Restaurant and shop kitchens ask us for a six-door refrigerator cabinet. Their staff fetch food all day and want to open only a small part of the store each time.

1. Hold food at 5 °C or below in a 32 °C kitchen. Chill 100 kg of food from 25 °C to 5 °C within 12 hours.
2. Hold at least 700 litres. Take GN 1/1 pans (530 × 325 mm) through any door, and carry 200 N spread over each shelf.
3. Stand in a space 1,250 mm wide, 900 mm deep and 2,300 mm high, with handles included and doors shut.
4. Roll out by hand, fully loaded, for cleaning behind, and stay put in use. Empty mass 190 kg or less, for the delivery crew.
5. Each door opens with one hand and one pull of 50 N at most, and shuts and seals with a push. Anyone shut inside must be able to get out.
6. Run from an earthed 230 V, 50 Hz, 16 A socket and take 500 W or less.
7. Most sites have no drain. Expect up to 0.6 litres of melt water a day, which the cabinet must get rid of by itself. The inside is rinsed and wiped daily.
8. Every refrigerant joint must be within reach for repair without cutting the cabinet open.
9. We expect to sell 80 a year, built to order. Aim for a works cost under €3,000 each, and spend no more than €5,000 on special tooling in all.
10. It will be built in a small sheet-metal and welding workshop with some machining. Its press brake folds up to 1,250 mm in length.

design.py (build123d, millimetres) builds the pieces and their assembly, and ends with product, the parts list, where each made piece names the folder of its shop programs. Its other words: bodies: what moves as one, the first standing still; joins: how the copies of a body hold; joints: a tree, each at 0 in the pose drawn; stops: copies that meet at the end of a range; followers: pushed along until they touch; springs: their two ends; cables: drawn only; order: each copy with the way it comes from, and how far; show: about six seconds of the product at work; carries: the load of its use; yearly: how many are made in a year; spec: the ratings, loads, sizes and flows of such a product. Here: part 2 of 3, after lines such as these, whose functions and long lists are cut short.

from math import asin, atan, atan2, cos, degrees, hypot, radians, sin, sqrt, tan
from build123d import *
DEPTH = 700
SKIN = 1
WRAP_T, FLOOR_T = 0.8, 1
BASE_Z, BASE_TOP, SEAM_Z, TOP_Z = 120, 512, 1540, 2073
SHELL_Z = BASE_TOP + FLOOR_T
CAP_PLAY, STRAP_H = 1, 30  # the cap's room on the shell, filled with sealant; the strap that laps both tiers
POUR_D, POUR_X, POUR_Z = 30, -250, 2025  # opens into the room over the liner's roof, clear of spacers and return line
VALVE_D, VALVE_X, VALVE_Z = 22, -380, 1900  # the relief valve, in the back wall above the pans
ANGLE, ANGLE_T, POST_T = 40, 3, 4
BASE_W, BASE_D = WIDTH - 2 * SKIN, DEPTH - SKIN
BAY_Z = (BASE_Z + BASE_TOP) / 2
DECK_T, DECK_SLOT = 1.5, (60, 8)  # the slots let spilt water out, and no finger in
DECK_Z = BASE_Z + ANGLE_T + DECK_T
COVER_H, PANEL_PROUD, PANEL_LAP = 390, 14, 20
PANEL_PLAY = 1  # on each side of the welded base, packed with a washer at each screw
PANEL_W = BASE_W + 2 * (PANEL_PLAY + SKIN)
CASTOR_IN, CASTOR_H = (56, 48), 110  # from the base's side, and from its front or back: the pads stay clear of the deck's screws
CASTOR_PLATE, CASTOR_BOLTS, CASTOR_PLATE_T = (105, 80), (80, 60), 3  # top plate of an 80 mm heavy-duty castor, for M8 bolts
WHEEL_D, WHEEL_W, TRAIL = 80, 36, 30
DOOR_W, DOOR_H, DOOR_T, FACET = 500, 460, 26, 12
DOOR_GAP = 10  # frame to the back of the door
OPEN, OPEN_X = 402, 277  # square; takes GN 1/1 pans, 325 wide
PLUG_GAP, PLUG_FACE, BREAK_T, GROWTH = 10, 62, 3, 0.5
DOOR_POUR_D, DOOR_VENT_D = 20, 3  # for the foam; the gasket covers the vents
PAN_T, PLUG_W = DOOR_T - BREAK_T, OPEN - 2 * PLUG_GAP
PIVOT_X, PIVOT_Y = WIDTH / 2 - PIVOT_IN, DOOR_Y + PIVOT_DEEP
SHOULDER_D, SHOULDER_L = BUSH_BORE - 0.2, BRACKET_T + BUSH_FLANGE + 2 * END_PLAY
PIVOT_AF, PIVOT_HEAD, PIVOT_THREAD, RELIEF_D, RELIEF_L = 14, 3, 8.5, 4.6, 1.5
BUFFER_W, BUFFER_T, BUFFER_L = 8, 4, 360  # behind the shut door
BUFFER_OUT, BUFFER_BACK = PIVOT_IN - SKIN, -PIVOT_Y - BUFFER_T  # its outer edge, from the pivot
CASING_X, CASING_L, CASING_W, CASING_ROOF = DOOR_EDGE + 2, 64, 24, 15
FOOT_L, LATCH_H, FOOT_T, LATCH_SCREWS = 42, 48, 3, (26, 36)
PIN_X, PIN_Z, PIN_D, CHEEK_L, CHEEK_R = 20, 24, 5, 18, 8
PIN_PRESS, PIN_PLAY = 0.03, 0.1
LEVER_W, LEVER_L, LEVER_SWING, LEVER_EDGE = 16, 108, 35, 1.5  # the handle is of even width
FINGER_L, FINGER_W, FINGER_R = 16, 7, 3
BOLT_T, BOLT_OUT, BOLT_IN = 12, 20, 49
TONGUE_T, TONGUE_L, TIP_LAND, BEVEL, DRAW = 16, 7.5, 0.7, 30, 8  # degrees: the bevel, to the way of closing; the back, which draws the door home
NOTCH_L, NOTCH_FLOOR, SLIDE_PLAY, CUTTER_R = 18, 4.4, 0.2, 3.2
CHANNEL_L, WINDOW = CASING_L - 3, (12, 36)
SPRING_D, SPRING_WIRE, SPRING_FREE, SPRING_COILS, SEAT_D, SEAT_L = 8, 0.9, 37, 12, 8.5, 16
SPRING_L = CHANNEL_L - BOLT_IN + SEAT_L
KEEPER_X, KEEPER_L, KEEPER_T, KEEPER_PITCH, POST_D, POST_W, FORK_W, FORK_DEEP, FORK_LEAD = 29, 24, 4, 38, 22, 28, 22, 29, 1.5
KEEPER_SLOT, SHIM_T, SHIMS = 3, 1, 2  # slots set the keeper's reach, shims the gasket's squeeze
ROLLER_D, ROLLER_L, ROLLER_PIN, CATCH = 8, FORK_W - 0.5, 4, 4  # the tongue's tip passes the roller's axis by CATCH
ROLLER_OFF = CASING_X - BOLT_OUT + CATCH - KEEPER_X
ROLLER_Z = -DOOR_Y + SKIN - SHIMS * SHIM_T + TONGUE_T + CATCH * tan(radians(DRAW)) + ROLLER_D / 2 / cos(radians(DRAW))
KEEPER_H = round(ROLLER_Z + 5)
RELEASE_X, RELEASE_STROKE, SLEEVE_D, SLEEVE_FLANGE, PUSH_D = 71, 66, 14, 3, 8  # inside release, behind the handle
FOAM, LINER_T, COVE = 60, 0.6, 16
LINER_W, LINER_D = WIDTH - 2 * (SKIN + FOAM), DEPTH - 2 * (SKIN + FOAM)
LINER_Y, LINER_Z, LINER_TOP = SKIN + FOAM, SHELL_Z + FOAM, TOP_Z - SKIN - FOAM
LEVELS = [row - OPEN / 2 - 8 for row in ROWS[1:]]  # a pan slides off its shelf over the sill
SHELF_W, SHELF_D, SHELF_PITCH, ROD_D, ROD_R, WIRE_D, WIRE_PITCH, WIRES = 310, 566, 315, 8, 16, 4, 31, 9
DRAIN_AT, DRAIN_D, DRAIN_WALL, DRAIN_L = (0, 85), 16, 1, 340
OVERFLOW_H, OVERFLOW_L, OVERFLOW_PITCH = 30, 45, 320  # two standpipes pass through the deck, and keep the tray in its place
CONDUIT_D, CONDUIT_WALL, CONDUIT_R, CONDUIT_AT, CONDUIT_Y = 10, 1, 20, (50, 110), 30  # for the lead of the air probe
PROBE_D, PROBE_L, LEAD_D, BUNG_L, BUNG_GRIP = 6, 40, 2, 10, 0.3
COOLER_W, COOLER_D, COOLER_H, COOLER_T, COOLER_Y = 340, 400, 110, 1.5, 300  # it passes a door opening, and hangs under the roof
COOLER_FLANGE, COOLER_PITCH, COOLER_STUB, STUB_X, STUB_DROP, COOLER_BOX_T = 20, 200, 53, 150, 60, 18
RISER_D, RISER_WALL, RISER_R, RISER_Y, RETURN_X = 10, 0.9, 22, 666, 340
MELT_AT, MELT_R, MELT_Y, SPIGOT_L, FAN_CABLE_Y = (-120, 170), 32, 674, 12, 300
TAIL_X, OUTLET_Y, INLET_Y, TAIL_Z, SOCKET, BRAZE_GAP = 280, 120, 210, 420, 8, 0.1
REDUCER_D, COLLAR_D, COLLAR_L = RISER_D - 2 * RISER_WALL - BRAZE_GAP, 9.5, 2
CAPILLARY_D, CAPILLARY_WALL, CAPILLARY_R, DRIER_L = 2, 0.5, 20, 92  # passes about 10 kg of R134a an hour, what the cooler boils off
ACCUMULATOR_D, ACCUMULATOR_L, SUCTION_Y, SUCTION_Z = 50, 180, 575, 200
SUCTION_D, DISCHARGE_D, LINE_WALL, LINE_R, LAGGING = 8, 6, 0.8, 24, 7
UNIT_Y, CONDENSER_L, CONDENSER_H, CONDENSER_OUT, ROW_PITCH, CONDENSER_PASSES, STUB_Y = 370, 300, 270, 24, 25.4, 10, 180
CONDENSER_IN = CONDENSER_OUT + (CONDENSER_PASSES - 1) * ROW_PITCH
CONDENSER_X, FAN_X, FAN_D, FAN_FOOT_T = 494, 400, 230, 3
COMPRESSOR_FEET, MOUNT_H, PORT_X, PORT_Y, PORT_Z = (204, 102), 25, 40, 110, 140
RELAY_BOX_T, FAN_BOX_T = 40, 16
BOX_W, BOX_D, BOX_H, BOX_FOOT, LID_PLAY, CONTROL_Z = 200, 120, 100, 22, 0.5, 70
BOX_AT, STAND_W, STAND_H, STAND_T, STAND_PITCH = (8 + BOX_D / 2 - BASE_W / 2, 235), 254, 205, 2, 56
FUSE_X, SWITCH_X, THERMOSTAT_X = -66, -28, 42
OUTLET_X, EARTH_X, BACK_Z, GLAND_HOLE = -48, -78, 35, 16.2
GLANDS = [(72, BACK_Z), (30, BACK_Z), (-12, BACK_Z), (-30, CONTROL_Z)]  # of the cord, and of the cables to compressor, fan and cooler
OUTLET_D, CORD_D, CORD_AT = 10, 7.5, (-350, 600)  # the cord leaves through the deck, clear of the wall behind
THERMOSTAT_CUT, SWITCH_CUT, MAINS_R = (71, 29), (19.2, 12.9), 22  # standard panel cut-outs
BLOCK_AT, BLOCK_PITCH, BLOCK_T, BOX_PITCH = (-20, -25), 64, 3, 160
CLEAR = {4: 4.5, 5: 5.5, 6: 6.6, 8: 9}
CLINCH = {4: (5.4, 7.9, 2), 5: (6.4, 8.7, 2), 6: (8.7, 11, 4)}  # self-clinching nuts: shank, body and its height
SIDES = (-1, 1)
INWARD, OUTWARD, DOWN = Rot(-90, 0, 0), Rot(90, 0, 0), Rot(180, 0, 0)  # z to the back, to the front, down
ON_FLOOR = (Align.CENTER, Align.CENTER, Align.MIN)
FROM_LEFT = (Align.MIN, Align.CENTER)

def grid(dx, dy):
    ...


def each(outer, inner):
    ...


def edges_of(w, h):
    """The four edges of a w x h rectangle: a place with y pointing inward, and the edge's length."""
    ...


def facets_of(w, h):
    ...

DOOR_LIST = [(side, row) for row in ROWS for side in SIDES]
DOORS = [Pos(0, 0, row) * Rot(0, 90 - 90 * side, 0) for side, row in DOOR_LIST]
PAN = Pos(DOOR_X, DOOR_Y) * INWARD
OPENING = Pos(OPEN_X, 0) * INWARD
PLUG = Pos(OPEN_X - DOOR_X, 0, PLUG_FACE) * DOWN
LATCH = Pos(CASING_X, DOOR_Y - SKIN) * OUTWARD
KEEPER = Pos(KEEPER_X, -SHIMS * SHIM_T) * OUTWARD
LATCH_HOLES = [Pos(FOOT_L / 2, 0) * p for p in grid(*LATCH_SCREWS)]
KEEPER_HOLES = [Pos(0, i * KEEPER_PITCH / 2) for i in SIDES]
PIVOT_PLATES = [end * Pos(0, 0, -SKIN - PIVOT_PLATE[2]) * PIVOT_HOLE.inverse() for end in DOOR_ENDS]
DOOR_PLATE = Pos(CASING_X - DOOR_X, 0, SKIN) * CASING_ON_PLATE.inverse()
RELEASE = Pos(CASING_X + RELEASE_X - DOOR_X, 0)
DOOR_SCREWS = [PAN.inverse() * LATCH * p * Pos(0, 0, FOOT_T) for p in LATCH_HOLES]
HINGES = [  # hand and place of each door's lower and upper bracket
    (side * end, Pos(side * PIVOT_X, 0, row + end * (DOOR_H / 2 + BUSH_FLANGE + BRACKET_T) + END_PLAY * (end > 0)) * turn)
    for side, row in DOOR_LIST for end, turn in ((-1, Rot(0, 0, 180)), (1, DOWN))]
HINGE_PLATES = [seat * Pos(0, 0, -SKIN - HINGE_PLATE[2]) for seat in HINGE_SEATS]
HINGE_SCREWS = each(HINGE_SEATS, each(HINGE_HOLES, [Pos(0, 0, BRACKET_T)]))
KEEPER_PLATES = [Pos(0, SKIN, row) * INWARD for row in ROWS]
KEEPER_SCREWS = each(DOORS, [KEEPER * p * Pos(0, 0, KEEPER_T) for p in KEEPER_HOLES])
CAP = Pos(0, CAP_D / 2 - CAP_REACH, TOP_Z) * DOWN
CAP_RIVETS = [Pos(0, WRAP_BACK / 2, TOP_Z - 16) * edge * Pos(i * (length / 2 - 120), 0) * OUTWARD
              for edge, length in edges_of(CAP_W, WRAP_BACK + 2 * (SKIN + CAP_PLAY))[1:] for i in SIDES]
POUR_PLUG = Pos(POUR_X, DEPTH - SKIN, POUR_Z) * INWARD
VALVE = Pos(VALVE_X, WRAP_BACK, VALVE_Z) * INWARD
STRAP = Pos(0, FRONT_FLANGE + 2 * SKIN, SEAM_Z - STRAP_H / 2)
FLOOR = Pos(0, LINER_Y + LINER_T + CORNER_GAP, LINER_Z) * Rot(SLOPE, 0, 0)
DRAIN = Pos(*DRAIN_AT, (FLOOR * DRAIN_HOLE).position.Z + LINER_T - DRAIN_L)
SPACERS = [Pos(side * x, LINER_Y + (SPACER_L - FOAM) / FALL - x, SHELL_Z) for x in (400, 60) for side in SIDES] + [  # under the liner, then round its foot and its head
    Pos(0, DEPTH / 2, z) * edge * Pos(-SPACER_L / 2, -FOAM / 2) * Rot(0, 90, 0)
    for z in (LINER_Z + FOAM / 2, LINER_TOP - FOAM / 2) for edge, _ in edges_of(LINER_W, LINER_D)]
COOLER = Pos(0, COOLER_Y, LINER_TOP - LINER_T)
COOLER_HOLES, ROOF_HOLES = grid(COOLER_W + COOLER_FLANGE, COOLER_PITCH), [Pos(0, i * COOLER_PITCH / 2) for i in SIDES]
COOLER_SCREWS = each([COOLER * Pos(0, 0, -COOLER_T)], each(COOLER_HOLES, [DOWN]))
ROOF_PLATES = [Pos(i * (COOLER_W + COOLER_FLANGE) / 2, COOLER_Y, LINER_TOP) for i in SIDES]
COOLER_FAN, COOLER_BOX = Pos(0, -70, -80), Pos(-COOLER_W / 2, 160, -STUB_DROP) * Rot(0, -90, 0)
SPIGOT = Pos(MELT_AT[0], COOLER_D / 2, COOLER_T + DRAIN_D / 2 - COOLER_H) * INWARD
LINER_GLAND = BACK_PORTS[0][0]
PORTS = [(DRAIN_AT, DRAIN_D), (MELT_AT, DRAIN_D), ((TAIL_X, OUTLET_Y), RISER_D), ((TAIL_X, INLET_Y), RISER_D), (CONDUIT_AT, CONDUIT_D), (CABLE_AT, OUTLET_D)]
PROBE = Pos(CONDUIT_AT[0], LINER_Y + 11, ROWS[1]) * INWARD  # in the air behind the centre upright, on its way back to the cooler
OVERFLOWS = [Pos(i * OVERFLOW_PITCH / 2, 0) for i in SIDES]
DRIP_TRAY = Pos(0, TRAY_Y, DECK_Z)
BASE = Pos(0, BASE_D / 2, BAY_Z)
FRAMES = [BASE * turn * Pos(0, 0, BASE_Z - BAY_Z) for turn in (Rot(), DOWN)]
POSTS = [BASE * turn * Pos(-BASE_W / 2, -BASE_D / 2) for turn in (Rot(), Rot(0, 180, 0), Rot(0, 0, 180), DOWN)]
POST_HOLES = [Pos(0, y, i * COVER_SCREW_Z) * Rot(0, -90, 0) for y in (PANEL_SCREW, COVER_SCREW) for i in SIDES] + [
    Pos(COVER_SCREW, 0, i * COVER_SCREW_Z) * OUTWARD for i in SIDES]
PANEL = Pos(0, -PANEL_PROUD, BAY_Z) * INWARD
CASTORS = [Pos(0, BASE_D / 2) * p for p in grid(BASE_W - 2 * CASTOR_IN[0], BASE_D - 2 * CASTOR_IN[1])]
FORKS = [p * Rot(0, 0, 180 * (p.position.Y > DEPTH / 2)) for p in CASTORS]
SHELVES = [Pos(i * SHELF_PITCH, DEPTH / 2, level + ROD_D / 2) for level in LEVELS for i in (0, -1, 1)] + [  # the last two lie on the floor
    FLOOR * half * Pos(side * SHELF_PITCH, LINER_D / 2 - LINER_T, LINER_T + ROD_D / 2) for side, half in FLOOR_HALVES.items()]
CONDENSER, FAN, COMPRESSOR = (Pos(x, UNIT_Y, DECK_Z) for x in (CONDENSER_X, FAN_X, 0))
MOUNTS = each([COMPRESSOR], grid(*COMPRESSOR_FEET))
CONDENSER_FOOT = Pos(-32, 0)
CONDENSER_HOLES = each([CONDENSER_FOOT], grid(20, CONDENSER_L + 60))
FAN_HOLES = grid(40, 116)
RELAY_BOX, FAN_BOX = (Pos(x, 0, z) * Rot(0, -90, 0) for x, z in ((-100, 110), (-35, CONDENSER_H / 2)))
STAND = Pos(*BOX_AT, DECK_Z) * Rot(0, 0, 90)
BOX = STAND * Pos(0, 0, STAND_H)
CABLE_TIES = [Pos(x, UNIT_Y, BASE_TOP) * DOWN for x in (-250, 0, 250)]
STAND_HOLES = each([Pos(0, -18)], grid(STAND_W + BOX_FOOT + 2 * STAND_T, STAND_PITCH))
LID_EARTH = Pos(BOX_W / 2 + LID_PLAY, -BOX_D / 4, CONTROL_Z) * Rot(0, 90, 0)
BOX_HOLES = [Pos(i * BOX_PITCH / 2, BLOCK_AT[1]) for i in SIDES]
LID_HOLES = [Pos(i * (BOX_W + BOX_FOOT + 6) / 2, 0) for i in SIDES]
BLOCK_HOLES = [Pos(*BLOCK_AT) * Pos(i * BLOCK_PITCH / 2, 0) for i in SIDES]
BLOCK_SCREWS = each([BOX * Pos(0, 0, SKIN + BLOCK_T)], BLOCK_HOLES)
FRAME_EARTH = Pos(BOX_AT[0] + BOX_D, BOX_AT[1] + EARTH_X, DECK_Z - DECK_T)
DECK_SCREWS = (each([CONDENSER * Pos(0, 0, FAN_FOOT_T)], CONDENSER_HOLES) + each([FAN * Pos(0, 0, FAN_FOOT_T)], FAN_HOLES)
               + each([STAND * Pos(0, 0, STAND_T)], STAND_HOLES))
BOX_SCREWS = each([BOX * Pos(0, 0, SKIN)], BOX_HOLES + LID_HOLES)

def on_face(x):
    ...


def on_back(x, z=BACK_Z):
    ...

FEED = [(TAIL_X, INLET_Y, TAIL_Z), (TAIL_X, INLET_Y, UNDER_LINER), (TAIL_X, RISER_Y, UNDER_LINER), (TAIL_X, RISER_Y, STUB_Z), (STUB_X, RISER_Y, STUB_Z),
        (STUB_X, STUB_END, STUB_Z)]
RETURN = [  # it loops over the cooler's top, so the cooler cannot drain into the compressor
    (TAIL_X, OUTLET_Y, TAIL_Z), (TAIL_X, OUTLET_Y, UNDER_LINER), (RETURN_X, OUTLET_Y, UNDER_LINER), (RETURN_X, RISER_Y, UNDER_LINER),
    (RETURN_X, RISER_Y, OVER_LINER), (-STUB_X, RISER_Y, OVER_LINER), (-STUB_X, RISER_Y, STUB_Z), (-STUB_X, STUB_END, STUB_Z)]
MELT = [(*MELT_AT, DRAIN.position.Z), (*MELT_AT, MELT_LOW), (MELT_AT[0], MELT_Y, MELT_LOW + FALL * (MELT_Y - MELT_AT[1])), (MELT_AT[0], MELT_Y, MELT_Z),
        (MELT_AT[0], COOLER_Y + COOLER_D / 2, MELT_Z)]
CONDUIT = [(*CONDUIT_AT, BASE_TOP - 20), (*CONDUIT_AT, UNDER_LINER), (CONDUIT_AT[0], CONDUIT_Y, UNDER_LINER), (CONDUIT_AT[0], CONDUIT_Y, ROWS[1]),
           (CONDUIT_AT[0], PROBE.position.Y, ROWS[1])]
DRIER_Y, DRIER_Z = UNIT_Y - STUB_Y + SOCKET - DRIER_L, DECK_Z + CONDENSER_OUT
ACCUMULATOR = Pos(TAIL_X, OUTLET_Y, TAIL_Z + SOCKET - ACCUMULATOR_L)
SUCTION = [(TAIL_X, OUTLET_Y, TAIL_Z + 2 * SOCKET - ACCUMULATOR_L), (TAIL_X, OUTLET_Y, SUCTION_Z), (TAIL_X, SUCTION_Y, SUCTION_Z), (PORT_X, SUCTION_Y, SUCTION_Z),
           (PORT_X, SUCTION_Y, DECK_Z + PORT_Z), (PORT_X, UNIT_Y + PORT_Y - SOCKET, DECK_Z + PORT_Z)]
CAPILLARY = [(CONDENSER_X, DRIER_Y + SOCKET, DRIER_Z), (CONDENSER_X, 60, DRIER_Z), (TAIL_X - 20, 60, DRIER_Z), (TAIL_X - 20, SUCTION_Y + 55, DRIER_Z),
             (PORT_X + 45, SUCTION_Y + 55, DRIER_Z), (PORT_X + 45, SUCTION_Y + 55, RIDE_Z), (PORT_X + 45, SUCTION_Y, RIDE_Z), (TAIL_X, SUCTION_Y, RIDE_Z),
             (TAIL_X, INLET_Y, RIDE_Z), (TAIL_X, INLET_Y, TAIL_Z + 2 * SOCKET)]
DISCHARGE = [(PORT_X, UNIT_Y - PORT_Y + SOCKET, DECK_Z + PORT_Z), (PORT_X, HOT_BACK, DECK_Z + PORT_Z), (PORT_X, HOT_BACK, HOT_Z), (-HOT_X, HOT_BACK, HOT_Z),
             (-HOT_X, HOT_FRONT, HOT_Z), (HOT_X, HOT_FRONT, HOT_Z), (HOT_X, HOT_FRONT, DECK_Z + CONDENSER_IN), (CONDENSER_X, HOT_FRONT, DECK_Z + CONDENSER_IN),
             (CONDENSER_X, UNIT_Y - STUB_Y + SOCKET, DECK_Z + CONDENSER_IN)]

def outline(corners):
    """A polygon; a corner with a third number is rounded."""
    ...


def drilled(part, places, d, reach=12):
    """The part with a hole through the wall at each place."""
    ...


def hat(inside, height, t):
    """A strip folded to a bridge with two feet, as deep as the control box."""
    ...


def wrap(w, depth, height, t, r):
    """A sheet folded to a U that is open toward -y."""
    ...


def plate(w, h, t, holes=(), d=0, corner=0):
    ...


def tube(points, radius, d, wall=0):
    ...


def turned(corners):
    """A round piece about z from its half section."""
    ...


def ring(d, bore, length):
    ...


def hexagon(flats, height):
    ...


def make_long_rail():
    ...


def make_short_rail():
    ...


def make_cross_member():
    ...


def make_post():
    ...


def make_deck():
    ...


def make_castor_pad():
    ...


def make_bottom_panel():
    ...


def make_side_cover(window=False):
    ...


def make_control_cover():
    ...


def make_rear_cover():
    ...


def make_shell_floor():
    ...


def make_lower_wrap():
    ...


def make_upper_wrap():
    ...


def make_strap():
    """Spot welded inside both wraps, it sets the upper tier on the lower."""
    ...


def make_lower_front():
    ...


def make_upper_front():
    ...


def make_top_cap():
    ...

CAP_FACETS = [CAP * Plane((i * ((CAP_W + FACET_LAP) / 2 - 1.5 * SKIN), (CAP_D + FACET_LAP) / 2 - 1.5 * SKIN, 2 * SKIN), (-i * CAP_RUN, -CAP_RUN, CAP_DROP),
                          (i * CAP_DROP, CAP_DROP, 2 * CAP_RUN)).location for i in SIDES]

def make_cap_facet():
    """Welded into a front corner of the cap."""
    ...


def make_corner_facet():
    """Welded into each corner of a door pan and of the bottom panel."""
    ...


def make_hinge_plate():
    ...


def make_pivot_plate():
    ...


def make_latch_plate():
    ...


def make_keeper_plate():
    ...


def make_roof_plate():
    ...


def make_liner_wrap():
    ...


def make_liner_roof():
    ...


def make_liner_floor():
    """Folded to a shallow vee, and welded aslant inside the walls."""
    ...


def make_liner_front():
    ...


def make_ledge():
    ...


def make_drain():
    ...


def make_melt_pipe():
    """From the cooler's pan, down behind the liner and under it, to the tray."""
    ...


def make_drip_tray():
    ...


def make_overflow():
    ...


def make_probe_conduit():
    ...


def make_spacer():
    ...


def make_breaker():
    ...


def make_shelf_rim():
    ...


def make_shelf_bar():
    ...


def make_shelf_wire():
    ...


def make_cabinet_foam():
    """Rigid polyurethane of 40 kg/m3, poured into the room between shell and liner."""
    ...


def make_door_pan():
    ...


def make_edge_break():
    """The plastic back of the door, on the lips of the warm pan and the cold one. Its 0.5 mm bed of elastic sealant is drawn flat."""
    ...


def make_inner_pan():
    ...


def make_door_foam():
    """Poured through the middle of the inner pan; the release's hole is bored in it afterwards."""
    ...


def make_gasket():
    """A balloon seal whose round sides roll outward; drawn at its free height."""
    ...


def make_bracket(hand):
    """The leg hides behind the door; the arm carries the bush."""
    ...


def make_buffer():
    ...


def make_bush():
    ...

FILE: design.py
def make_pivot_screw():
    """An M6 shoulder screw; its shoulder seats on z = 0."""
    r, tip = SHOULDER_D / 2, -PIVOT_THREAD
    with BuildPart() as part:
        add(turned([(0, tip), (2.3, tip), (3, tip + 0.7), (3, -RELIEF_L), (RELIEF_D / 2, -RELIEF_L), (RELIEF_D / 2, 0),
                    (r - 0.3, 0), (r, 0.3), (r, SHOULDER_L), (0, SHOULDER_L)]))
        with Locations((0, 0, SHOULDER_L)):
            add(hexagon(PIVOT_AF, PIVOT_HEAD))
    return part.part

# ---- Latch
def casing_plan():
    foot, body, r = LATCH_H / 2, CASING_W / 2, 3
    half = [(0, foot, r), (FOOT_L, foot, r), (FOOT_L, body, 5.5), (CASING_L, body, r)]
    return outline([(x, -y, r) for x, y, r in half] + half[::-1])


def casing_body():
    with BuildSketch() as sketch:
        Rectangle(CASING_L, CASING_W, align=FROM_LEFT)
        fillet(sketch.vertices().group_by(Axis.X)[-1], 3)
    return sketch.sketch


def casing_slot(start, end):
    with BuildSketch() as sketch:
        with Locations((start, 0)):
            RectangleRounded(end - start, LEVER_W + SLIDE_PLAY, CUTTER_R, align=FROM_LEFT)
    return sketch.sketch

def make_casing():
    with BuildPart() as part:
        extrude(casing_plan(), amount=FOOT_T)
        extrude(casing_body(), amount=CASING_ROOF)
        with Locations((PIN_X, 0, CASING_ROOF)):
            Box(CHEEK_L, CASING_W, PIN_Z + CHEEK_R - CASING_ROOF, align=ON_FLOOR)
        fillet(part.edges().filter_by(Axis.Y).group_by(Axis.Z)[-1], CHEEK_R)
        extrude(Pos(0, 0, CASING_ROOF) * casing_slot(0, CASING_L), amount=PIN_Z, mode=Mode.SUBTRACT)
        extrude(casing_slot(*WINDOW), amount=CASING_ROOF, mode=Mode.SUBTRACT)
        extrude(casing_slot(-BOLT_OUT, CHANNEL_L), amount=BOLT_T + SLIDE_PLAY, mode=Mode.SUBTRACT)
        with Locations(*LATCH_HOLES):
            Hole(CLEAR[4] / 2)
        with Locations(Pos(PIN_X, 0, PIN_Z) * INWARD):
            Hole((PIN_D - PIN_PRESS) / 2)
    return part.part


def make_wear_plate():
    """Keeps the bolt off the door's paint."""
    with BuildPart() as part:
        extrude(casing_plan(), amount=SKIN)
        with Locations(*LATCH_HOLES):
            Hole(CLEAR[4] / 2)
    return part.part


def lever_plan():
    """About the pin: the finger points to the door, the heel lies on the casing, and the nose meets it after the swing."""
    seat, finger, tip = CASING_ROOF - PIN_Z, FINGER_W / 2, -FINGER_L - FINGER_R
    nose = Vector(-14, seat).rotate(Axis.Z, -LEVER_SWING)
    throat = nose.Y - (-finger - nose.X) * sin(radians(LEVER_SWING)) / cos(radians(LEVER_SWING))
    return outline([(-finger, tip, FINGER_R), (finger, tip, FINGER_R), (finger, seat, 3.5), (24, seat, 4), (36, 4, 12), (72, 7, 100),
                    (LEVER_L - 1, -1, 2.5), (LEVER_L + 1, 6, 2.5), (72, 15, 120), (-8, 9, 10), (nose.X, nose.Y, 2.5), (-finger, throat, 3.5)])


def make_lever():
    with BuildPart() as part:
        extrude(lever_plan(), amount=LEVER_W / 2, both=True)
        fillet([e for face in part.faces().filter_by(Plane.XY) for e in face.edges()], LEVER_EDGE)
        Hole((PIN_D + PIN_PLAY) / 2)
    return part.part

def bolt_plan():
    """A tongue that is bevelled in front and sloped behind for the roller, and a long notch for the lever's finger."""
    wall, neck, land = PIN_X + FINGER_W / 2, TONGUE_L - BOLT_OUT, TONGUE_T - TIP_LAND
    return outline([(land * tan(radians(BEVEL)) - BOLT_OUT, 0, 1), (BOLT_IN, 0, 0.5), (BOLT_IN, BOLT_T, 0.5), (wall, BOLT_T), (wall, NOTCH_FLOOR, CUTTER_R),
                    (wall - NOTCH_L, NOTCH_FLOOR, CUTTER_R), (wall - NOTCH_L, BOLT_T), (neck, BOLT_T, CUTTER_R),
                    (neck, TONGUE_T + TONGUE_L * tan(radians(DRAW)), 0.5), (-BOLT_OUT, TONGUE_T), (-BOLT_OUT, land)])


def make_bolt():
    with BuildPart() as part:
        extrude(bolt_plan(), amount=LEVER_W / 2, both=True)
        with Locations(Pos(BOLT_IN, BOLT_T / 2) * Rot(0, 90, 0)):
            Hole(SEAT_D / 2, SEAT_L)
    return part.part


def make_latch_spring():
    return ring(SPRING_D, SPRING_D - 2 * SPRING_WIRE, SPRING_L)


def keeper_plan(length, width):
    with BuildSketch() as sketch:
        RectangleRounded(length, width, 2)
    return sketch.sketch


def keeper_slot():
    with BuildSketch() as sketch:
        SlotCenterToCenter(KEEPER_SLOT, CLEAR[4])
    return sketch.sketch


def make_shim(t=SHIM_T):
    with BuildPart() as part:
        extrude(keeper_plan(KEEPER_L, LATCH_H) - [place * keeper_slot() for place in KEEPER_HOLES], amount=t)
    return part.part


def make_keeper():
    with BuildPart() as part:
        add(make_shim(KEEPER_T))
        extrude(keeper_plan(POST_D, POST_W), amount=KEEPER_H)
        half = [(FORK_W / 2, KEEPER_H - FORK_DEEP), (FORK_W / 2, KEEPER_H - FORK_LEAD), (FORK_W / 2 + FORK_LEAD, KEEPER_H)]
        with BuildSketch(Plane.YZ):
            Polygon(*half, *[(-y, z) for y, z in reversed(half)], align=None)
        extrude(amount=KEEPER_L, both=True, mode=Mode.SUBTRACT)
        with Locations(Pos(ROLLER_OFF, 0, ROLLER_Z) * INWARD):
            Hole((ROLLER_PIN - PIN_PRESS) / 2)
    return part.part


def make_roller():
    return ring(ROLLER_D, ROLLER_PIN + PIN_PLAY, ROLLER_L)


# ---- Cooling circuit
def make_feed_line():
    """One length from the machine bay to the cooler, as the return line is: no joint lies in the foam."""
    return tube(FEED, RISER_R, RISER_D, RISER_WALL)


def make_return_line():
    return tube(RETURN, RISER_R, RISER_D, RISER_WALL)


def make_capillary():
    return tube(CAPILLARY, CAPILLARY_R, CAPILLARY_D, CAPILLARY_WALL)


def make_reducer():
    bore, plug, collar = (CAPILLARY_D + BRAZE_GAP) / 2, REDUCER_D / 2, COLLAR_D / 2
    return turned([(bore, -COLLAR_L), (collar, -COLLAR_L), (collar, 0), (plug, 0), (plug, SOCKET - 0.5), (plug - 0.5, SOCKET), (bore, SOCKET)])


def make_suction_line():
    return tube(SUCTION, LINE_R, SUCTION_D, LINE_WALL)


def make_discharge_line():
    return tube(DISCHARGE, LINE_R, DISCHARGE_D, LINE_WALL)


# ---- Control box
def make_control_box():
    with BuildPart() as part:
        with Locations(Pos(BOX_W / 2, 0, BOX_H) * Rot(0, -90, 0) * Rot(0, 0, 90)):
            add(wrap(BOX_D, BOX_H, BOX_W, SKIN, SKIN))
        for d, places in ((GLAND_HOLE, [on_back(*at) for at in GLANDS]), (12.2, [on_face(FUSE_X)]), (OUTLET_D + 6, [on_back(OUTLET_X)]), (4, [on_back(EARTH_X)]),
                          (CLEAR[5], BOX_HOLES), (CLEAR[4], BLOCK_HOLES)):
            with Locations(*places):
                Cylinder(d / 2, 4 * SKIN, mode=Mode.SUBTRACT)
        for x, cut in ((SWITCH_X, SWITCH_CUT), (THERMOSTAT_X, THERMOSTAT_CUT)):
            with Locations(on_face(x)):
                Box(*cut, 4 * SKIN, mode=Mode.SUBTRACT)
    return part.part


def make_control_lid():
    return drilled(drilled(hat(BOX_W + 2 * LID_PLAY, BOX_H + LID_PLAY, SKIN), LID_HOLES, CLEAR[5]), [LID_EARTH], 4)


def make_control_stand():
    part, top = hat(STAND_W - 2 * STAND_T, STAND_H - STAND_T, STAND_T), [Pos(0, 0, STAND_H)]
    for places, d in ((STAND_HOLES, CLEAR[6]), (each(top, BOX_HOLES + LID_HOLES), CLINCH[5][0]), (each(top, BLOCK_HOLES), CLINCH[4][0])):
        part = drilled(part, places, d)
    return part


# ---- Bought parts
def make_screw(d, length, head_d, head_h, drive):
    """A pan, button or cap head, with a cross recess or a socket of that size."""
    r, edge = d / 2, 0.5 if head_h >= d else 0.7 * head_h
    with BuildPart() as part:
        add(turned([(0, -length), (r - 0.5, -length), (r, 0.5 - length), (r, 0), (head_d / 2, 0), (head_d / 2, head_h, edge), (0, head_h)]))
        with BuildSketch(Plane.XY.offset(head_h)):
            if drive == "cross":
                Rectangle(d, 1)
                Rectangle(1, d)
            else:
                RegularPolygon(drive / 2, 6, major_radius=False)
        extrude(amount=-0.55 * head_h, mode=Mode.SUBTRACT)
    return part.part


def make_hex_bolt(d, length, flats, head_h):
    return hexagon(flats, head_h) + DOWN * ring(d, 0, length)


def make_nut(d, flats, height):
    return drilled(hexagon(flats, height), [Pos()], d, 3 * height)


def make_clinch_nut(d):
    shank, body, height = CLINCH[d]
    return turned([(d / 2, -0.9), (shank / 2, -0.9), (shank / 2, 0), (body / 2, 0), (body / 2, height), (d / 2, height)])


def make_rivet():
    """A 4 mm rivet as set; its head and its bulb are plain domes."""
    grip, r, h = SKIN + CAP_PLAY + WRAP_T, 3.5, 2.4
    ball = (r * r + h * h) / (2 * h)
    head = split(Pos(0, 0, h - ball) * Sphere(ball), Plane.XY)
    return head + DOWN * ring(4, 0, grip) + Pos(0, 0, -grip) * DOWN * head


def make_dowel(d, length):
    r, c = d / 2, d / 10
    return turned([(0, 0), (r - c, 0), (r, c), (r, length - c), (r - c, length), (0, length)])


def make_bung(held):
    """It shuts one end of the conduit, and grips the probe or its lead."""
    bore, plug = (held - BUNG_GRIP) / 2, (CONDUIT_D - 2 * CONDUIT_WALL + BUNG_GRIP) / 2
    return turned([(bore, -BUNG_L), (plug, -BUNG_L), (plug, 0), (CONDUIT_D / 2 + 1, 0), (CONDUIT_D / 2 + 1, 3, 1), (bore, 3)])


def make_probe():
    return turned([(0, -BUNG_L), (PROBE_D / 2, -BUNG_L), (PROBE_D / 2, PROBE_L - BUNG_L, 2), (0, PROBE_L - BUNG_L)])


def make_grommet(bore, hole, t):
    lip, r = hole / 2 + 1.2, hole / 2
    return turned([(bore / 2, -2.5), (lip, -2.5, 1), (lip, 0), (r, 0), (r, t), (lip, t), (lip, t + 2.5, 1), (bore / 2, t + 2.5)])


def make_release_sleeve():
    bore, r, top = PUSH_D / 2 + 0.1, SLEEVE_D / 2, PLUG_FACE + SLEEVE_FLANGE
    return turned([(bore, 0), (r, 0), (r, PLUG_FACE), (2 * r, PLUG_FACE), (2 * r, top, 1), (bore, top)])


def make_release_rod():
    """Pushed from inside, it lifts the handle."""
    r, neck = PUSH_D / 2, PLUG_FACE + SLEEVE_FLANGE + RELEASE_STROKE
    return turned([(0, 0), (r, 0, r - 0.5), (r, neck), (16, neck, 1), (16, neck + 9, 6), (0, neck + 9)])


def make_drain_valve():
    """A duckbill, stretched over the drain: it lets water out and keeps warm air from rising. Its lips are drawn parted."""
    with BuildPart() as part:
        for r, lip, mode in ((DRAIN_D / 2 + 1.5, 2, Mode.ADD), (DRAIN_D / 2 - DRAIN_WALL, 1, Mode.SUBTRACT)):
            with BuildSketch():
                Circle(r)
            with BuildSketch(Plane.XY.offset(-14)):
                Ellipse(r, lip)
            loft(mode=mode)
        add(ring(DRAIN_D + 3, DRAIN_D - 0.4, 12))
    return part.part


def make_relief_valve():
    """A tube through the back wall, with a flap at its inner end that lets air in. It is drawn shut."""
    r, end = VALVE_D / 2, -FOAM - 5
    return turned([(0, end), (r, end), (r, 0), (r + 6, 0), (r + 6, 3, 1), (r - 2, 3), (r - 2, end + 2), (0, end + 2)])


def make_castor_plate():
    with BuildPart() as part:
        with Locations((0, 0, CASTOR_H - CASTOR_PLATE_T)):
            add(plate(*CASTOR_PLATE, CASTOR_PLATE_T, grid(*CASTOR_BOLTS), 9, corner=3))
            add(DOWN * ring(44, 0, 9))
    return part.part


def make_castor_fork():
    top, axle = CASTOR_H - CASTOR_PLATE_T - 9, WHEEL_D / 2
    with BuildPart() as part:
        with BuildSketch(Plane.YZ):
            add(outline([(-24, top), (TRAIL - 10, axle - 10, 8), (TRAIL + 12, axle - 10, 8), (TRAIL + 12, top - 14), (24, top)]))
        extrude(amount=WHEEL_W / 2 + 4, both=True)
        with Locations((0, 0, top - 8)):
            Box(WHEEL_W + 2, 4 * TRAIL, top, align=(Align.CENTER, Align.CENTER, Align.MAX), mode=Mode.SUBTRACT)
        with Locations((0, 0, top)):
            add(DOWN * ring(52, 0, 8))
        with Locations(Pos(0, TRAIL, axle) * Rot(0, 90, 0)):
            Cylinder(5, WHEEL_W + 16)
        with Locations(Pos(0, 20, top - 4) * Rot(-12, 0, 0)):  # brake pedal
            Box(WHEEL_W - 4, 50, 3, align=(Align.CENTER, Align.MIN, Align.CENTER))
    return part.part


def make_castor_wheel():
    r, w = WHEEL_D / 2, WHEEL_W / 2
    return turned([(5.1, -w), (r, -w, 6), (r, w, 6), (5.1, w)])


def make_compressor():
    with BuildPart() as part:
        with BuildSketch(Plane.XY.offset(MOUNT_H)):
            SlotOverall(190, 150)
        extrude(amount=190)
        fillet(part.faces().sort_by(Axis.Z)[-1].edges(), 60)
        fillet(part.faces().sort_by(Axis.Z)[0].edges(), 30)
        with Locations((0, 0, MOUNT_H - 3)):
            add(plate(COMPRESSOR_FEET[0] + 30, COMPRESSOR_FEET[1] + 30, 3, corner=8))
        with Locations(*grid(*COMPRESSOR_FEET)):
            Cylinder(14, MOUNT_H - 3, align=ON_FLOOR)
            Hole(3.3)
        with Locations(RELAY_BOX):
            Box(64, 54, 30, align=(Align.CENTER, Align.CENTER, Align.MAX))
        for x, turn, d in ((PORT_X, INWARD, SUCTION_D), (PORT_X, OUTWARD, DISCHARGE_D), (-PORT_X, OUTWARD, 0)):  # the last is the charging stub
            with Locations(Pos(x, 0, PORT_Z) * turn):
                Cylinder((d or DISCHARGE_D) / 2 + 1, PORT_Y, align=ON_FLOOR)
                if d:
                    with Locations((0, 0, PORT_Y)):
                        Hole((d + BRAZE_GAP) / 2, 30)
    return part.part


def make_condenser():
    turn = CONDENSER_L / 2 + 18
    path = [(0, y, CONDENSER_OUT + i * ROW_PITCH) for i in range(CONDENSER_PASSES) for y in (-turn, turn)[::-1 if i % 2 else 1]]
    path[0], path[-1] = (0, -STUB_Y, CONDENSER_OUT), (0, -STUB_Y, CONDENSER_IN)
    with BuildPart() as part:
        with Locations((-4, 0)):
            Box(96, CONDENSER_L, CONDENSER_H, align=ON_FLOOR)
        with Locations((0, 0, FAN_FOOT_T)):
            Box(100, CONDENSER_L - 4, CONDENSER_H - 2 * FAN_FOOT_T, align=ON_FLOOR, mode=Mode.SUBTRACT)
        with Locations(Pos(-50, 0, CONDENSER_H / 2) * Rot(0, 90, 0)):  # fan shroud
            Hole(FAN_D / 2 + 4, 5)
        with Locations((11, 0)), GridLocations(0, 14, 1, 20):  # fins
            Box(66, 0.5, CONDENSER_H, align=ON_FLOOR)
        with Locations(CONDENSER_FOOT):
            add(plate(40, CONDENSER_L + 76, FAN_FOOT_T))
        with Locations(*CONDENSER_HOLES):
            Hole(CLEAR[5] / 2, 2 * FAN_FOOT_T)
        add(tube(path, 12, DISCHARGE_D + 2))
        add(tube(path, 12, DISCHARGE_D + BRAZE_GAP), mode=Mode.SUBTRACT)
    return part.part


def make_cooler():
    """Air comes up through its guard, and leaves through the fins and down the back wall. Fins."""
    t, end, hung = COOLER_T, COOLER_D / 2 + COOLER_STUB, (Align.CENTER, Align.CENTER, Align.MAX)
    path = [(x, y, -STUB_DROP) for x, y in ((STUB_X, end), (STUB_X, 170), (-130, 170), (-130, 140), (140, 140), (140, 110), (-STUB_X, 110), (-STUB_X, end))]
    with BuildPart() as part:
        Box(COOLER_W, COOLER_D, COOLER_H, align=hung)
        add(DOWN * plate(COOLER_W + 2 * COOLER_FLANGE, COOLER_D, t, COOLER_HOLES, CLEAR[5]))
        for y, height in ((0, COOLER_H - 2 * t), (COOLER_D / 2, COOLER_H - 25)):
            with Locations((0, y, -t)):
                Box(COOLER_W - 2 * t, COOLER_D - 2 * t, height, align=hung, mode=Mode.SUBTRACT)
        with Locations((0, 140)), GridLocations(14, 0, 17, 1):
            Box(0.5, 100, COOLER_H, align=hung)
        with BuildSketch(Plane((0, COOLER_FAN.position.Y, -COOLER_H))):
            for r in range(FAN_D // 2 + 4, 30, -9):
                Circle(r)
                Circle(r - 6, mode=Mode.SUBTRACT)
            with PolarLocations(0, 4):
                Rectangle(FAN_D, 4, align=FROM_LEFT, mode=Mode.SUBTRACT)
        extrude(amount=t, mode=Mode.SUBTRACT)
        with Locations((0, COOLER_FAN.position.Y)):
            Cylinder(42, 62, align=hung)
            Cylinder(3.5, 90, align=hung)
        add(SPIGOT * ring(DRAIN_D + 4, DRAIN_D + 0.2, SPIGOT_L))
        with Locations(SPIGOT):
            Hole(DRAIN_D / 2 - DRAIN_WALL, 2 * t)
        add(tube(path, 12, RISER_D + 2))
        add(tube(path, 12, RISER_D + BRAZE_GAP), mode=Mode.SUBTRACT)
    return part.part


def make_cooler_terminals():
    """A sealed box on the cooler's side, whose gland takes the cable's sheath."""
    shell = plate(40, 70, COOLER_BOX_T) - plate(36, 66, COOLER_BOX_T - 2)
    return drilled(shell, [Pos(0, 35, COOLER_BOX_T / 2) * INWARD], CORD_D + 0.3)

def make_drier():
    nose, spigot, end = (CAPILLARY_D + BRAZE_GAP) / 2, DISCHARGE_D / 2, DRIER_L
    return turned([(nose, 0), (2.5, 0), (2.5, 10), (9.5, 20), (9.5, end - 26), (spigot, end - 16), (spigot, end), (spigot - 1, end),
                   (spigot - 1, end - 16), (8.5, end - 26), (8.5, 20), (nose, 10)])


def accumulator_shell(grow):
    """The outside of the accumulator's half section, grown by so much."""
    r, top = ACCUMULATOR_D / 2 + grow, ACCUMULATOR_L
    return [(SUCTION_D / 2 + 1 + grow, 0), (SUCTION_D / 2 + 1 + grow, 10), (r, 26), (r, top - 26), (RISER_D / 2 + 1 + grow, top - 10), (RISER_D / 2 + 1 + grow, top)]


def make_accumulator():
    """Gas leaves by a standpipe, and liquid waits round it. Its baffle and the pipe's oil hole are left out."""
    inlet, outlet, r, top = (RISER_D + BRAZE_GAP) / 2, (SUCTION_D + BRAZE_GAP) / 2, ACCUMULATOR_D / 2 - 1, ACCUMULATOR_L
    return turned([*accumulator_shell(0), (inlet, top), (inlet, top - 11), (r, top - 27), (r, 27), (outlet + 1, 12), (outlet + 1, top - 40), (outlet, top - 40), (outlet, 0)])


def make_fan_motor():
    with BuildPart() as part:
        add(plate(60, 136, FAN_FOOT_T, FAN_HOLES, CLEAR[5], corner=4))
        Box(40, 50, CONDENSER_H / 2, align=ON_FLOOR)
        with Locations(Pos(0, 0, CONDENSER_H / 2) * Rot(0, 90, 0)):
            Cylinder(42, 70)
            Cylinder(3.5, 60, align=ON_FLOOR)
        with BuildSketch(Plane((36, 0, CONDENSER_H / 2), z_dir=(1, 0, 0))):  # guard
            for r in range(FAN_D // 2 + 7, 45, -9):
                Circle(r)
                Circle(r - 2, mode=Mode.SUBTRACT)
            with PolarLocations(20, 4, 45):
                Rectangle(FAN_D / 2 - 14, 4, align=FROM_LEFT)
        extrude(amount=-2)
    return part.part


def make_fan_blades():
    with BuildPart() as part:
        with PolarLocations(0, 5), Locations(Pos(64, 0) * Rot(20, 0, 0)):
            with BuildSketch(mode=Mode.PRIVATE) as blade:
                Ellipse(FAN_D / 2 - 64, 30)
            add(extrude(blade.sketch, amount=1, mode=Mode.PRIVATE))
        Cylinder(24, 20)
        Hole(3.55)
    return part.part

def make_lagging():
    """Round the outlet, the accumulator, and the suction line with the capillary on it."""
    top = BASE_TOP - 3 - ACCUMULATOR.position.Z
    jacket = [(RISER_D / 2, top), (RISER_D / 2, ACCUMULATOR_L), *accumulator_shell(0)[::-1], *accumulator_shell(LAGGING), (RISER_D / 2 + 1 + LAGGING, top)]
    path = [tuple(ACCUMULATOR.position), *SUCTION[1:-1], (PORT_X, UNIT_Y + PORT_Y, DECK_Z + PORT_Z)]
    with BuildPart() as part:
        add(tube(path, LINE_R, SUCTION_D + 2 * LAGGING, LAGGING))
        add(tube(CAPILLARY[5:], CAPILLARY_R, CAPILLARY_D + 1.5), mode=Mode.SUBTRACT)
        add(ACCUMULATOR * turned(jacket))
    return part.part


def make_inlet_lagging():
    return ring(RISER_D + 2 * LAGGING, RISER_D, BASE_TOP - 3 - TAIL_Z)


def panel_unit(bezel, body, depth, proud):
    """A unit that snaps into a cut-out from the front."""
    with BuildPart() as part:
        Box(*bezel, proud, align=ON_FLOOR)
        add(DOWN * plate(*body, depth))
        with BuildSketch(Plane.XZ):
            x = body[0] / 2
            Polygon((-x - 0.6, -SKIN), (-x, -7), (x, -7), (x + 0.6, -SKIN), align=None)
        extrude(amount=3, both=True)
    return part.part


def make_thermostat():
    return panel_unit((78, 35), [size - 0.2 for size in THERMOSTAT_CUT], 60, 6)


def make_switch():
    return panel_unit((21, 15), [size - 0.2 for size in SWITCH_CUT], 17, 5)


def make_fuse_holder():
    return turned([(0, -32), (5, -32), (5, -10), (6, -10), (6, 0), (7.5, 0), (7.5, 8, 1), (0, 8)])


def make_gland():
    return turned([(4, -8), (8, -8), (8, 0), (10.5, 0), (10.5, 25, 3), (4, 25)])


def make_mains_plug():
    with BuildPart() as part:
        add(turned([(0, 0), (6, 0), (8, 22), (MAINS_R, 32), (MAINS_R, 52, 2), (0, 52)]))
        with Locations((0, 0, 52)), PolarLocations(14, 3, 90):
            Cylinder(3.5, 21, align=ON_FLOOR)
    return part.part


def make_cable_tie():
    return plate(19, 19, 2) + Pos(-2, 0, 8) * Rot(0, 90, 0) * ring(13, 10, 4)


def make_terminal_block():
    return plate(BLOCK_PITCH + 14, 24, BLOCK_T, [(i * BLOCK_PITCH / 2, 0) for i in SIDES], CLEAR[4]) + plate(48, 24, 18)


if __name__ == "__main__":
    def copies(piece, places):
        return [piece.moved(place) for place in places]

    def in_doors(*places):
        return each(DOORS, places)

    def under(places, z):
        return [Pos(p.position.X, p.position.Y, z) * DOWN for p in places]

    rails = edges_of(BASE_W, BASE_D)
    jambs = [edge for edge, _ in edges_of(OPEN, OPEN)]
    pivots = [place * Pos(0, -PIVOT_Y) for _, place in HINGES]
    on_covers = each(POST_HOLES, [Pos(0, 0, SKIN)])
    left, right = (BASE * Rot(0, 90 - 90 * side, 0) * Pos(BASE_W / 2, 0) * Rot(0, 90, 0) * Rot(0, 0, 90) for side in SIDES)
    glands = [BOX * on_back(*at) * DOWN for at in GLANDS]
    m4, m5 = {n: make_screw(4, n, 8, 3.1, "cross") for n in (6, 10, 12)}, make_screw(5, 10, 9.5, 2.75, 3)
    earths = [(BOX * on_back(EARTH_X), SKIN), (FRAME_EARTH, DECK_T), (BOX * LID_EARTH, SKIN)]
    seal = OPENING * Pos(0, 0, -DOOR_GAP)
    assembly = Compound(children=[
        *copies(make_long_rail(), each(FRAMES, [edge for edge, _ in rails[::2]])),  # Long rail
        *copies(make_short_rail(), each(FRAMES, [edge for edge, _ in rails[1::2]])),  # Short rail
        *copies(make_cross_member(), [Pos(p.position.X - ANGLE / 2, BASE_D / 2, BASE_Z + ANGLE_T) * Rot(0, 0, 90) * DOWN for p in MOUNTS[::2]]),  # Cross member
        *copies(make_post(), POSTS),  # Post
        Pos(0, 0, DECK_Z - DECK_T) * make_deck(),  # Deck-1
        *copies(make_castor_pad(), each(CASTORS, [Pos(0, 0, CASTOR_H)])),  # Castor pad
        *copies(make_castor_plate(), CASTORS),  # Castor plate
        *copies(make_castor_fork(), FORKS),  # Castor fork
        *copies(make_castor_wheel(), each(FORKS, [Pos(0, TRAIL, WHEEL_D / 2) * Rot(0, 90, 0)])),  # Castor wheel
        *copies(make_hex_bolt(8, 12, 13, 5.3), each(CASTORS, [p * Pos(0, 0, CASTOR_H - CASTOR_PLATE_T) * DOWN for p in grid(*CASTOR_BOLTS)])),  # Castor bolt
        Pos(0, 0, BASE_TOP) * make_shell_floor(),  # Shell floor-1
        Pos(0, 2 * SKIN, SHELL_Z) * make_lower_wrap(),  # Lower wrap-1
        Pos(0, 2 * SKIN, SEAM_Z) * make_upper_wrap(),  # Upper wrap-1
        STRAP * make_strap(),  # Strap-1
        Pos(0, 0, SHELL_Z) * make_lower_front(),  # Lower front-1
        Pos(0, 0, SEAM_Z) * make_upper_front(),  # Upper front-1
        CAP * make_top_cap(),  # Top cap-1
        *copies(make_cap_facet(), CAP_FACETS),  # Cap facet
        *copies(make_rivet(), CAP_RIVETS),  # Blind rivet
        *copies(make_hinge_plate(), HINGE_PLATES),  # Hinge plate
        *copies(make_keeper_plate(), KEEPER_PLATES),  # Keeper plate
        PANEL * make_bottom_panel(),  # Bottom panel-1
        right * make_side_cover(),  # Side cover-1
        left * make_control_cover(),  # Control cover-1
        Pos(0, BASE_D, BAY_Z) * INWARD * make_rear_cover(),  # Rear cover-1
        *copies(m4[6], each(each(POSTS[:2], on_covers[:2]), [Pos(0, 0, PANEL_PLAY)])),  # Panel screw
        *copies(ring(10, 5.3, PANEL_PLAY), each(POSTS[:2], POST_HOLES[:2])),  # Panel washer
        *copies(m4[6], each(POSTS, on_covers[2:4])),  # Side screw
        *copies(m4[6], each(POSTS[2:], on_covers[4:])),  # Rear screw
        *copies(m5, DECK_SCREWS),  # Deck screw
        *copies(make_clinch_nut(5), under(DECK_SCREWS, DECK_Z - DECK_T)),  # Deck nut
        *copies(m5, BOX_SCREWS),  # Box screw
        *copies(make_clinch_nut(5), under(BOX_SCREWS, BOX.position.Z - STAND_T)),  # Box nut
        *copies(m5, HINGE_SCREWS),  # Hinge screw
        *copies(make_spacer(), SPACERS),  # Spacer
        FLOOR * make_liner_floor(),  # Liner floor-1
        Pos(0, 0, LINER_TOP - LINER_T) * make_liner_roof(),  # Liner roof-1
        Pos(0, LINER_Y + LINER_T, LINER_Z) * make_liner_wrap(),  # Liner wrap-1
        Pos(0, LINER_Y, LINER_Z) * make_liner_front(),  # Liner front-1
        *copies(make_ledge(), [Pos(0, DEPTH / 2, level) * Rot(0, 0, a) * Pos(0, LINER_D / 2 - LINER_T) * DOWN for level in LEVELS for a in (0, 180)]),  # Ledge
        DRAIN * make_drain(),  # Drain-1
        make_melt_pipe(),  # Melt pipe-1
        *copies(make_drain_valve(), [DRAIN, Pos(*MELT[0])]),  # Drain valve
        DRIP_TRAY * make_drip_tray(),  # Drip tray-1
        *copies(make_overflow(), each([DRIP_TRAY * Pos(0, 0, OVERFLOW_H - OVERFLOW_L)], OVERFLOWS)),  # Overflow
        make_probe_conduit(),  # Probe conduit-1
        PROBE * make_bung(PROBE_D),  # Probe bung-1
        PROBE * make_probe(),  # Air probe-1
        Pos(*CONDUIT[0]) * DOWN * make_bung(LEAD_D),  # Lead bung-1
        *copies(make_breaker(), each(in_doors(OPENING), jambs)),  # Breaker
        make_cabinet_foam(),  # Cabinet foam-1
        POUR_PLUG * make_grommet(0, POUR_D, WRAP_T),  # Pour plug-1
        VALVE * make_relief_valve(),  # Relief valve-1
        *copies(make_grommet(DRAIN_D, DRAIN_D + 6, FLOOR_T), [Pos(*at, BASE_TOP) for at, _ in PORTS[:2]]),  # Drain grommet
        *copies(make_grommet(RISER_D, RISER_D + 6, FLOOR_T), [Pos(*at, BASE_TOP) for at, _ in PORTS[2:]]),  # Tube grommet
        *copies(make_shelf_rim(), SHELVES),  # Shelf rim
        *copies(make_shelf_bar(), each(SHELVES, [Pos(ROD_D - SHELF_W / 2, 0) * Rot(0, 90, 0)])),  # Shelf bar
        *copies(make_shelf_wire(), each(SHELVES, [Pos((i - WIRES // 2) * WIRE_PITCH, (WIRE_D - SHELF_D) / 2, (ROD_D + WIRE_D) / 2) * INWARD for i in range(WIRES)])),  # Shelf wire
        *copies(make_door_pan(), in_doors(PAN)),  # Door pan
        *copies(make_corner_facet(), each(in_doors(PAN), facets_of(DOOR_W, DOOR_H)) + each([PANEL], facets_of(PANEL_W, COVER_H))),  # Corner facet
        *copies(make_pivot_plate(), each(in_doors(PAN), PIVOT_PLATES)),  # Pivot plate
        *copies(make_latch_plate(), in_doors(PAN * DOOR_PLATE)),  # Latch plate
        *copies(make_edge_break(), in_doors(PAN * Pos(0, 0, PAN_T))),  # Edge break
        *copies(make_inner_pan(), in_doors(PAN * PLUG)),  # Inner pan
        *copies(make_door_foam(), in_doors(PAN)),  # Door foam
        *copies(make_grommet(0, DOOR_POUR_D, LINER_T), in_doors(PAN * PLUG)),  # Door plug
        *copies(make_buffer(), in_doors(Pos(PIVOT_X + BUFFER_OUT - BUFFER_W / 2, 0) * OUTWARD)),  # Buffer
        *copies(make_gasket(), each(in_doors(seal), jambs)),  # Gasket
        *copies(make_bracket(1), [place for hand, place in HINGES if hand > 0]),  # Bracket A
        *copies(make_bracket(-1), [place for hand, place in HINGES if hand < 0]),  # Bracket B
        *copies(make_bush(), pivots),  # Bush

        *copies(make_pivot_screw(), [Pos(side * PIVOT_X, PIVOT_Y, row) * turn * Pos(0, 0, DOOR_H / 2) for side, row in DOOR_LIST for turn in (DOWN, Rot())]),  # Pivot screw
        *copies(make_release_sleeve(), in_doors(PAN * RELEASE)),  # Release sleeve
        *copies(make_release_rod(), in_doors(PAN * RELEASE)),  # Release rod
        *copies(make_wear_plate(), in_doors(LATCH * Pos(0, 0, -SKIN))),  # Wear plate
        *copies(make_casing(), in_doors(LATCH)),  # Latch casing
        *copies(make_lever(), in_doors(LATCH * Pos(PIN_X, 0, PIN_Z) * OUTWARD)),  # Lever
        *copies(make_bolt(), in_doors(LATCH * OUTWARD)),  # Latch bolt
        *copies(make_latch_spring(), in_doors(LATCH * Pos(BOLT_IN - SEAT_L, 0, BOLT_T / 2) * Rot(0, 90, 0))),  # Latch spring
        *copies(make_dowel(PIN_D, CASING_W), in_doors(LATCH * Pos(PIN_X, -CASING_W / 2, PIN_Z) * INWARD)),  # Lever pin
        *copies(make_keeper(), in_doors(KEEPER)),  # Keeper
        *copies(make_shim(), in_doors(*[KEEPER * Pos(0, 0, -SHIM_T * k) for k in range(SHIMS, 0, -1)])),  # Shim

        *copies(make_roller(), in_doors(KEEPER * Pos(ROLLER_OFF, -ROLLER_L / 2, ROLLER_Z) * INWARD)),  # Roller
        *copies(make_dowel(ROLLER_PIN, POST_W), in_doors(KEEPER * Pos(ROLLER_OFF, -POST_W / 2, ROLLER_Z) * INWARD)),  # Roller pin
        *copies(m4[10], each(in_doors(PAN), DOOR_SCREWS)),  # Latch screw
        *copies(m4[12], KEEPER_SCREWS),  # Keeper screw
        *copies(m4[10], BLOCK_SCREWS),  # Block screw
        *copies(make_clinch_nut(4), under(BLOCK_SCREWS, BOX.position.Z - STAND_T)),  # Block nut
        *copies(make_roof_plate(), ROOF_PLATES),  # Roof plate
        COOLER * make_cooler(),  # Cooler-1
        COOLER * COOLER_FAN * make_fan_blades(),  # Cooler blades-1
        COOLER * COOLER_BOX * make_cooler_terminals(),  # Cooler terminals-1
        *copies(m5, COOLER_SCREWS),  # Cooler screw
        make_feed_line(),  # Feed line-1
        make_return_line(),  # Return line-1
        Pos(*FEED[0]) * make_reducer(),  # Reducer-1
        ACCUMULATOR * make_accumulator(),  # Accumulator-1
        make_capillary(),  # Capillary-1
        make_suction_line(),  # Suction line-1
        make_discharge_line(),  # Discharge line-1
        make_lagging(),  # Lagging-1
        Pos(*FEED[0]) * make_inlet_lagging(),  # Inlet lagging-1
        Pos(CONDENSER_X, DRIER_Y, DRIER_Z) * INWARD * make_drier(),  # Drier-1
        CONDENSER * make_condenser(),  # Condenser-1
        FAN * make_fan_motor(),  # Fan motor-1
        FAN * Pos(50, 0, CONDENSER_H / 2) * Rot(0, 90, 0) * make_fan_blades(),  # Fan blades-1
        FAN * FAN_BOX * plate(30, 40, FAN_BOX_T),  # Fan terminals-1
        COMPRESSOR * make_compressor(),  # Compressor-1
        COMPRESSOR * RELAY_BOX * plate(70, 60, RELAY_BOX_T),  # Relay box-1
        *copies(make_hex_bolt(6, 40, 10, 4), each(MOUNTS, [Pos(0, 0, MOUNT_H)])),  # Compressor bolt
        *copies(make_clinch_nut(6), under(MOUNTS, BASE_Z)),  # Compressor nut
        STAND * make_control_stand(),  # Control stand-1
        BOX * make_control_box(),  # Control box-1
        BOX * make_control_lid(),  # Control lid-1
        BOX * on_face(THERMOSTAT_X) * make_thermostat(),  # Thermostat-1
        BOX * on_face(SWITCH_X) * make_switch(),  # Switch-1
        BOX * on_face(FUSE_X) * make_fuse_holder(),  # Fuse holder-1
        BOX * on_face(FUSE_X) * Pos(0, 0, -SKIN) * DOWN * make_nut(12, 18, 6),  # Fuse nut-1
        *copies(make_gland(), glands + [LINER_GLAND]),  # Cord gland
        *copies(make_nut(16, 24, 8), each(glands, [Pos(0, 0, -SKIN) * DOWN]) + [LINER_GLAND * Pos(0, 0, -LINER_T) * DOWN]),  # Gland nut
        Pos(*CORD_AT, DECK_Z - DECK_T) * make_grommet(OUTLET_D, OUTLET_D + 6, DECK_T),  # Deck grommet-1
        BOX * on_back(OUTLET_X) * make_grommet(OUTLET_D, OUTLET_D + 6, SKIN),  # Box grommet-1
        *copies(ring(4, 0, 12), [place for place, _ in earths]),  # Earth stud
        *copies(ring(9, 4.3, 0.8), [place * Pos(0, 0, t) for place, t in earths]),  # Earth washer
        *copies(make_nut(4, 7, 5), [place * Pos(0, 0, t + 0.8) for place, t in earths]),  # Earth nut
        BOX * Pos(*BLOCK_AT, SKIN) * make_terminal_block(),  # Terminal block-1
        *copies(make_cable_tie(), CABLE_TIES),  # Cable tie
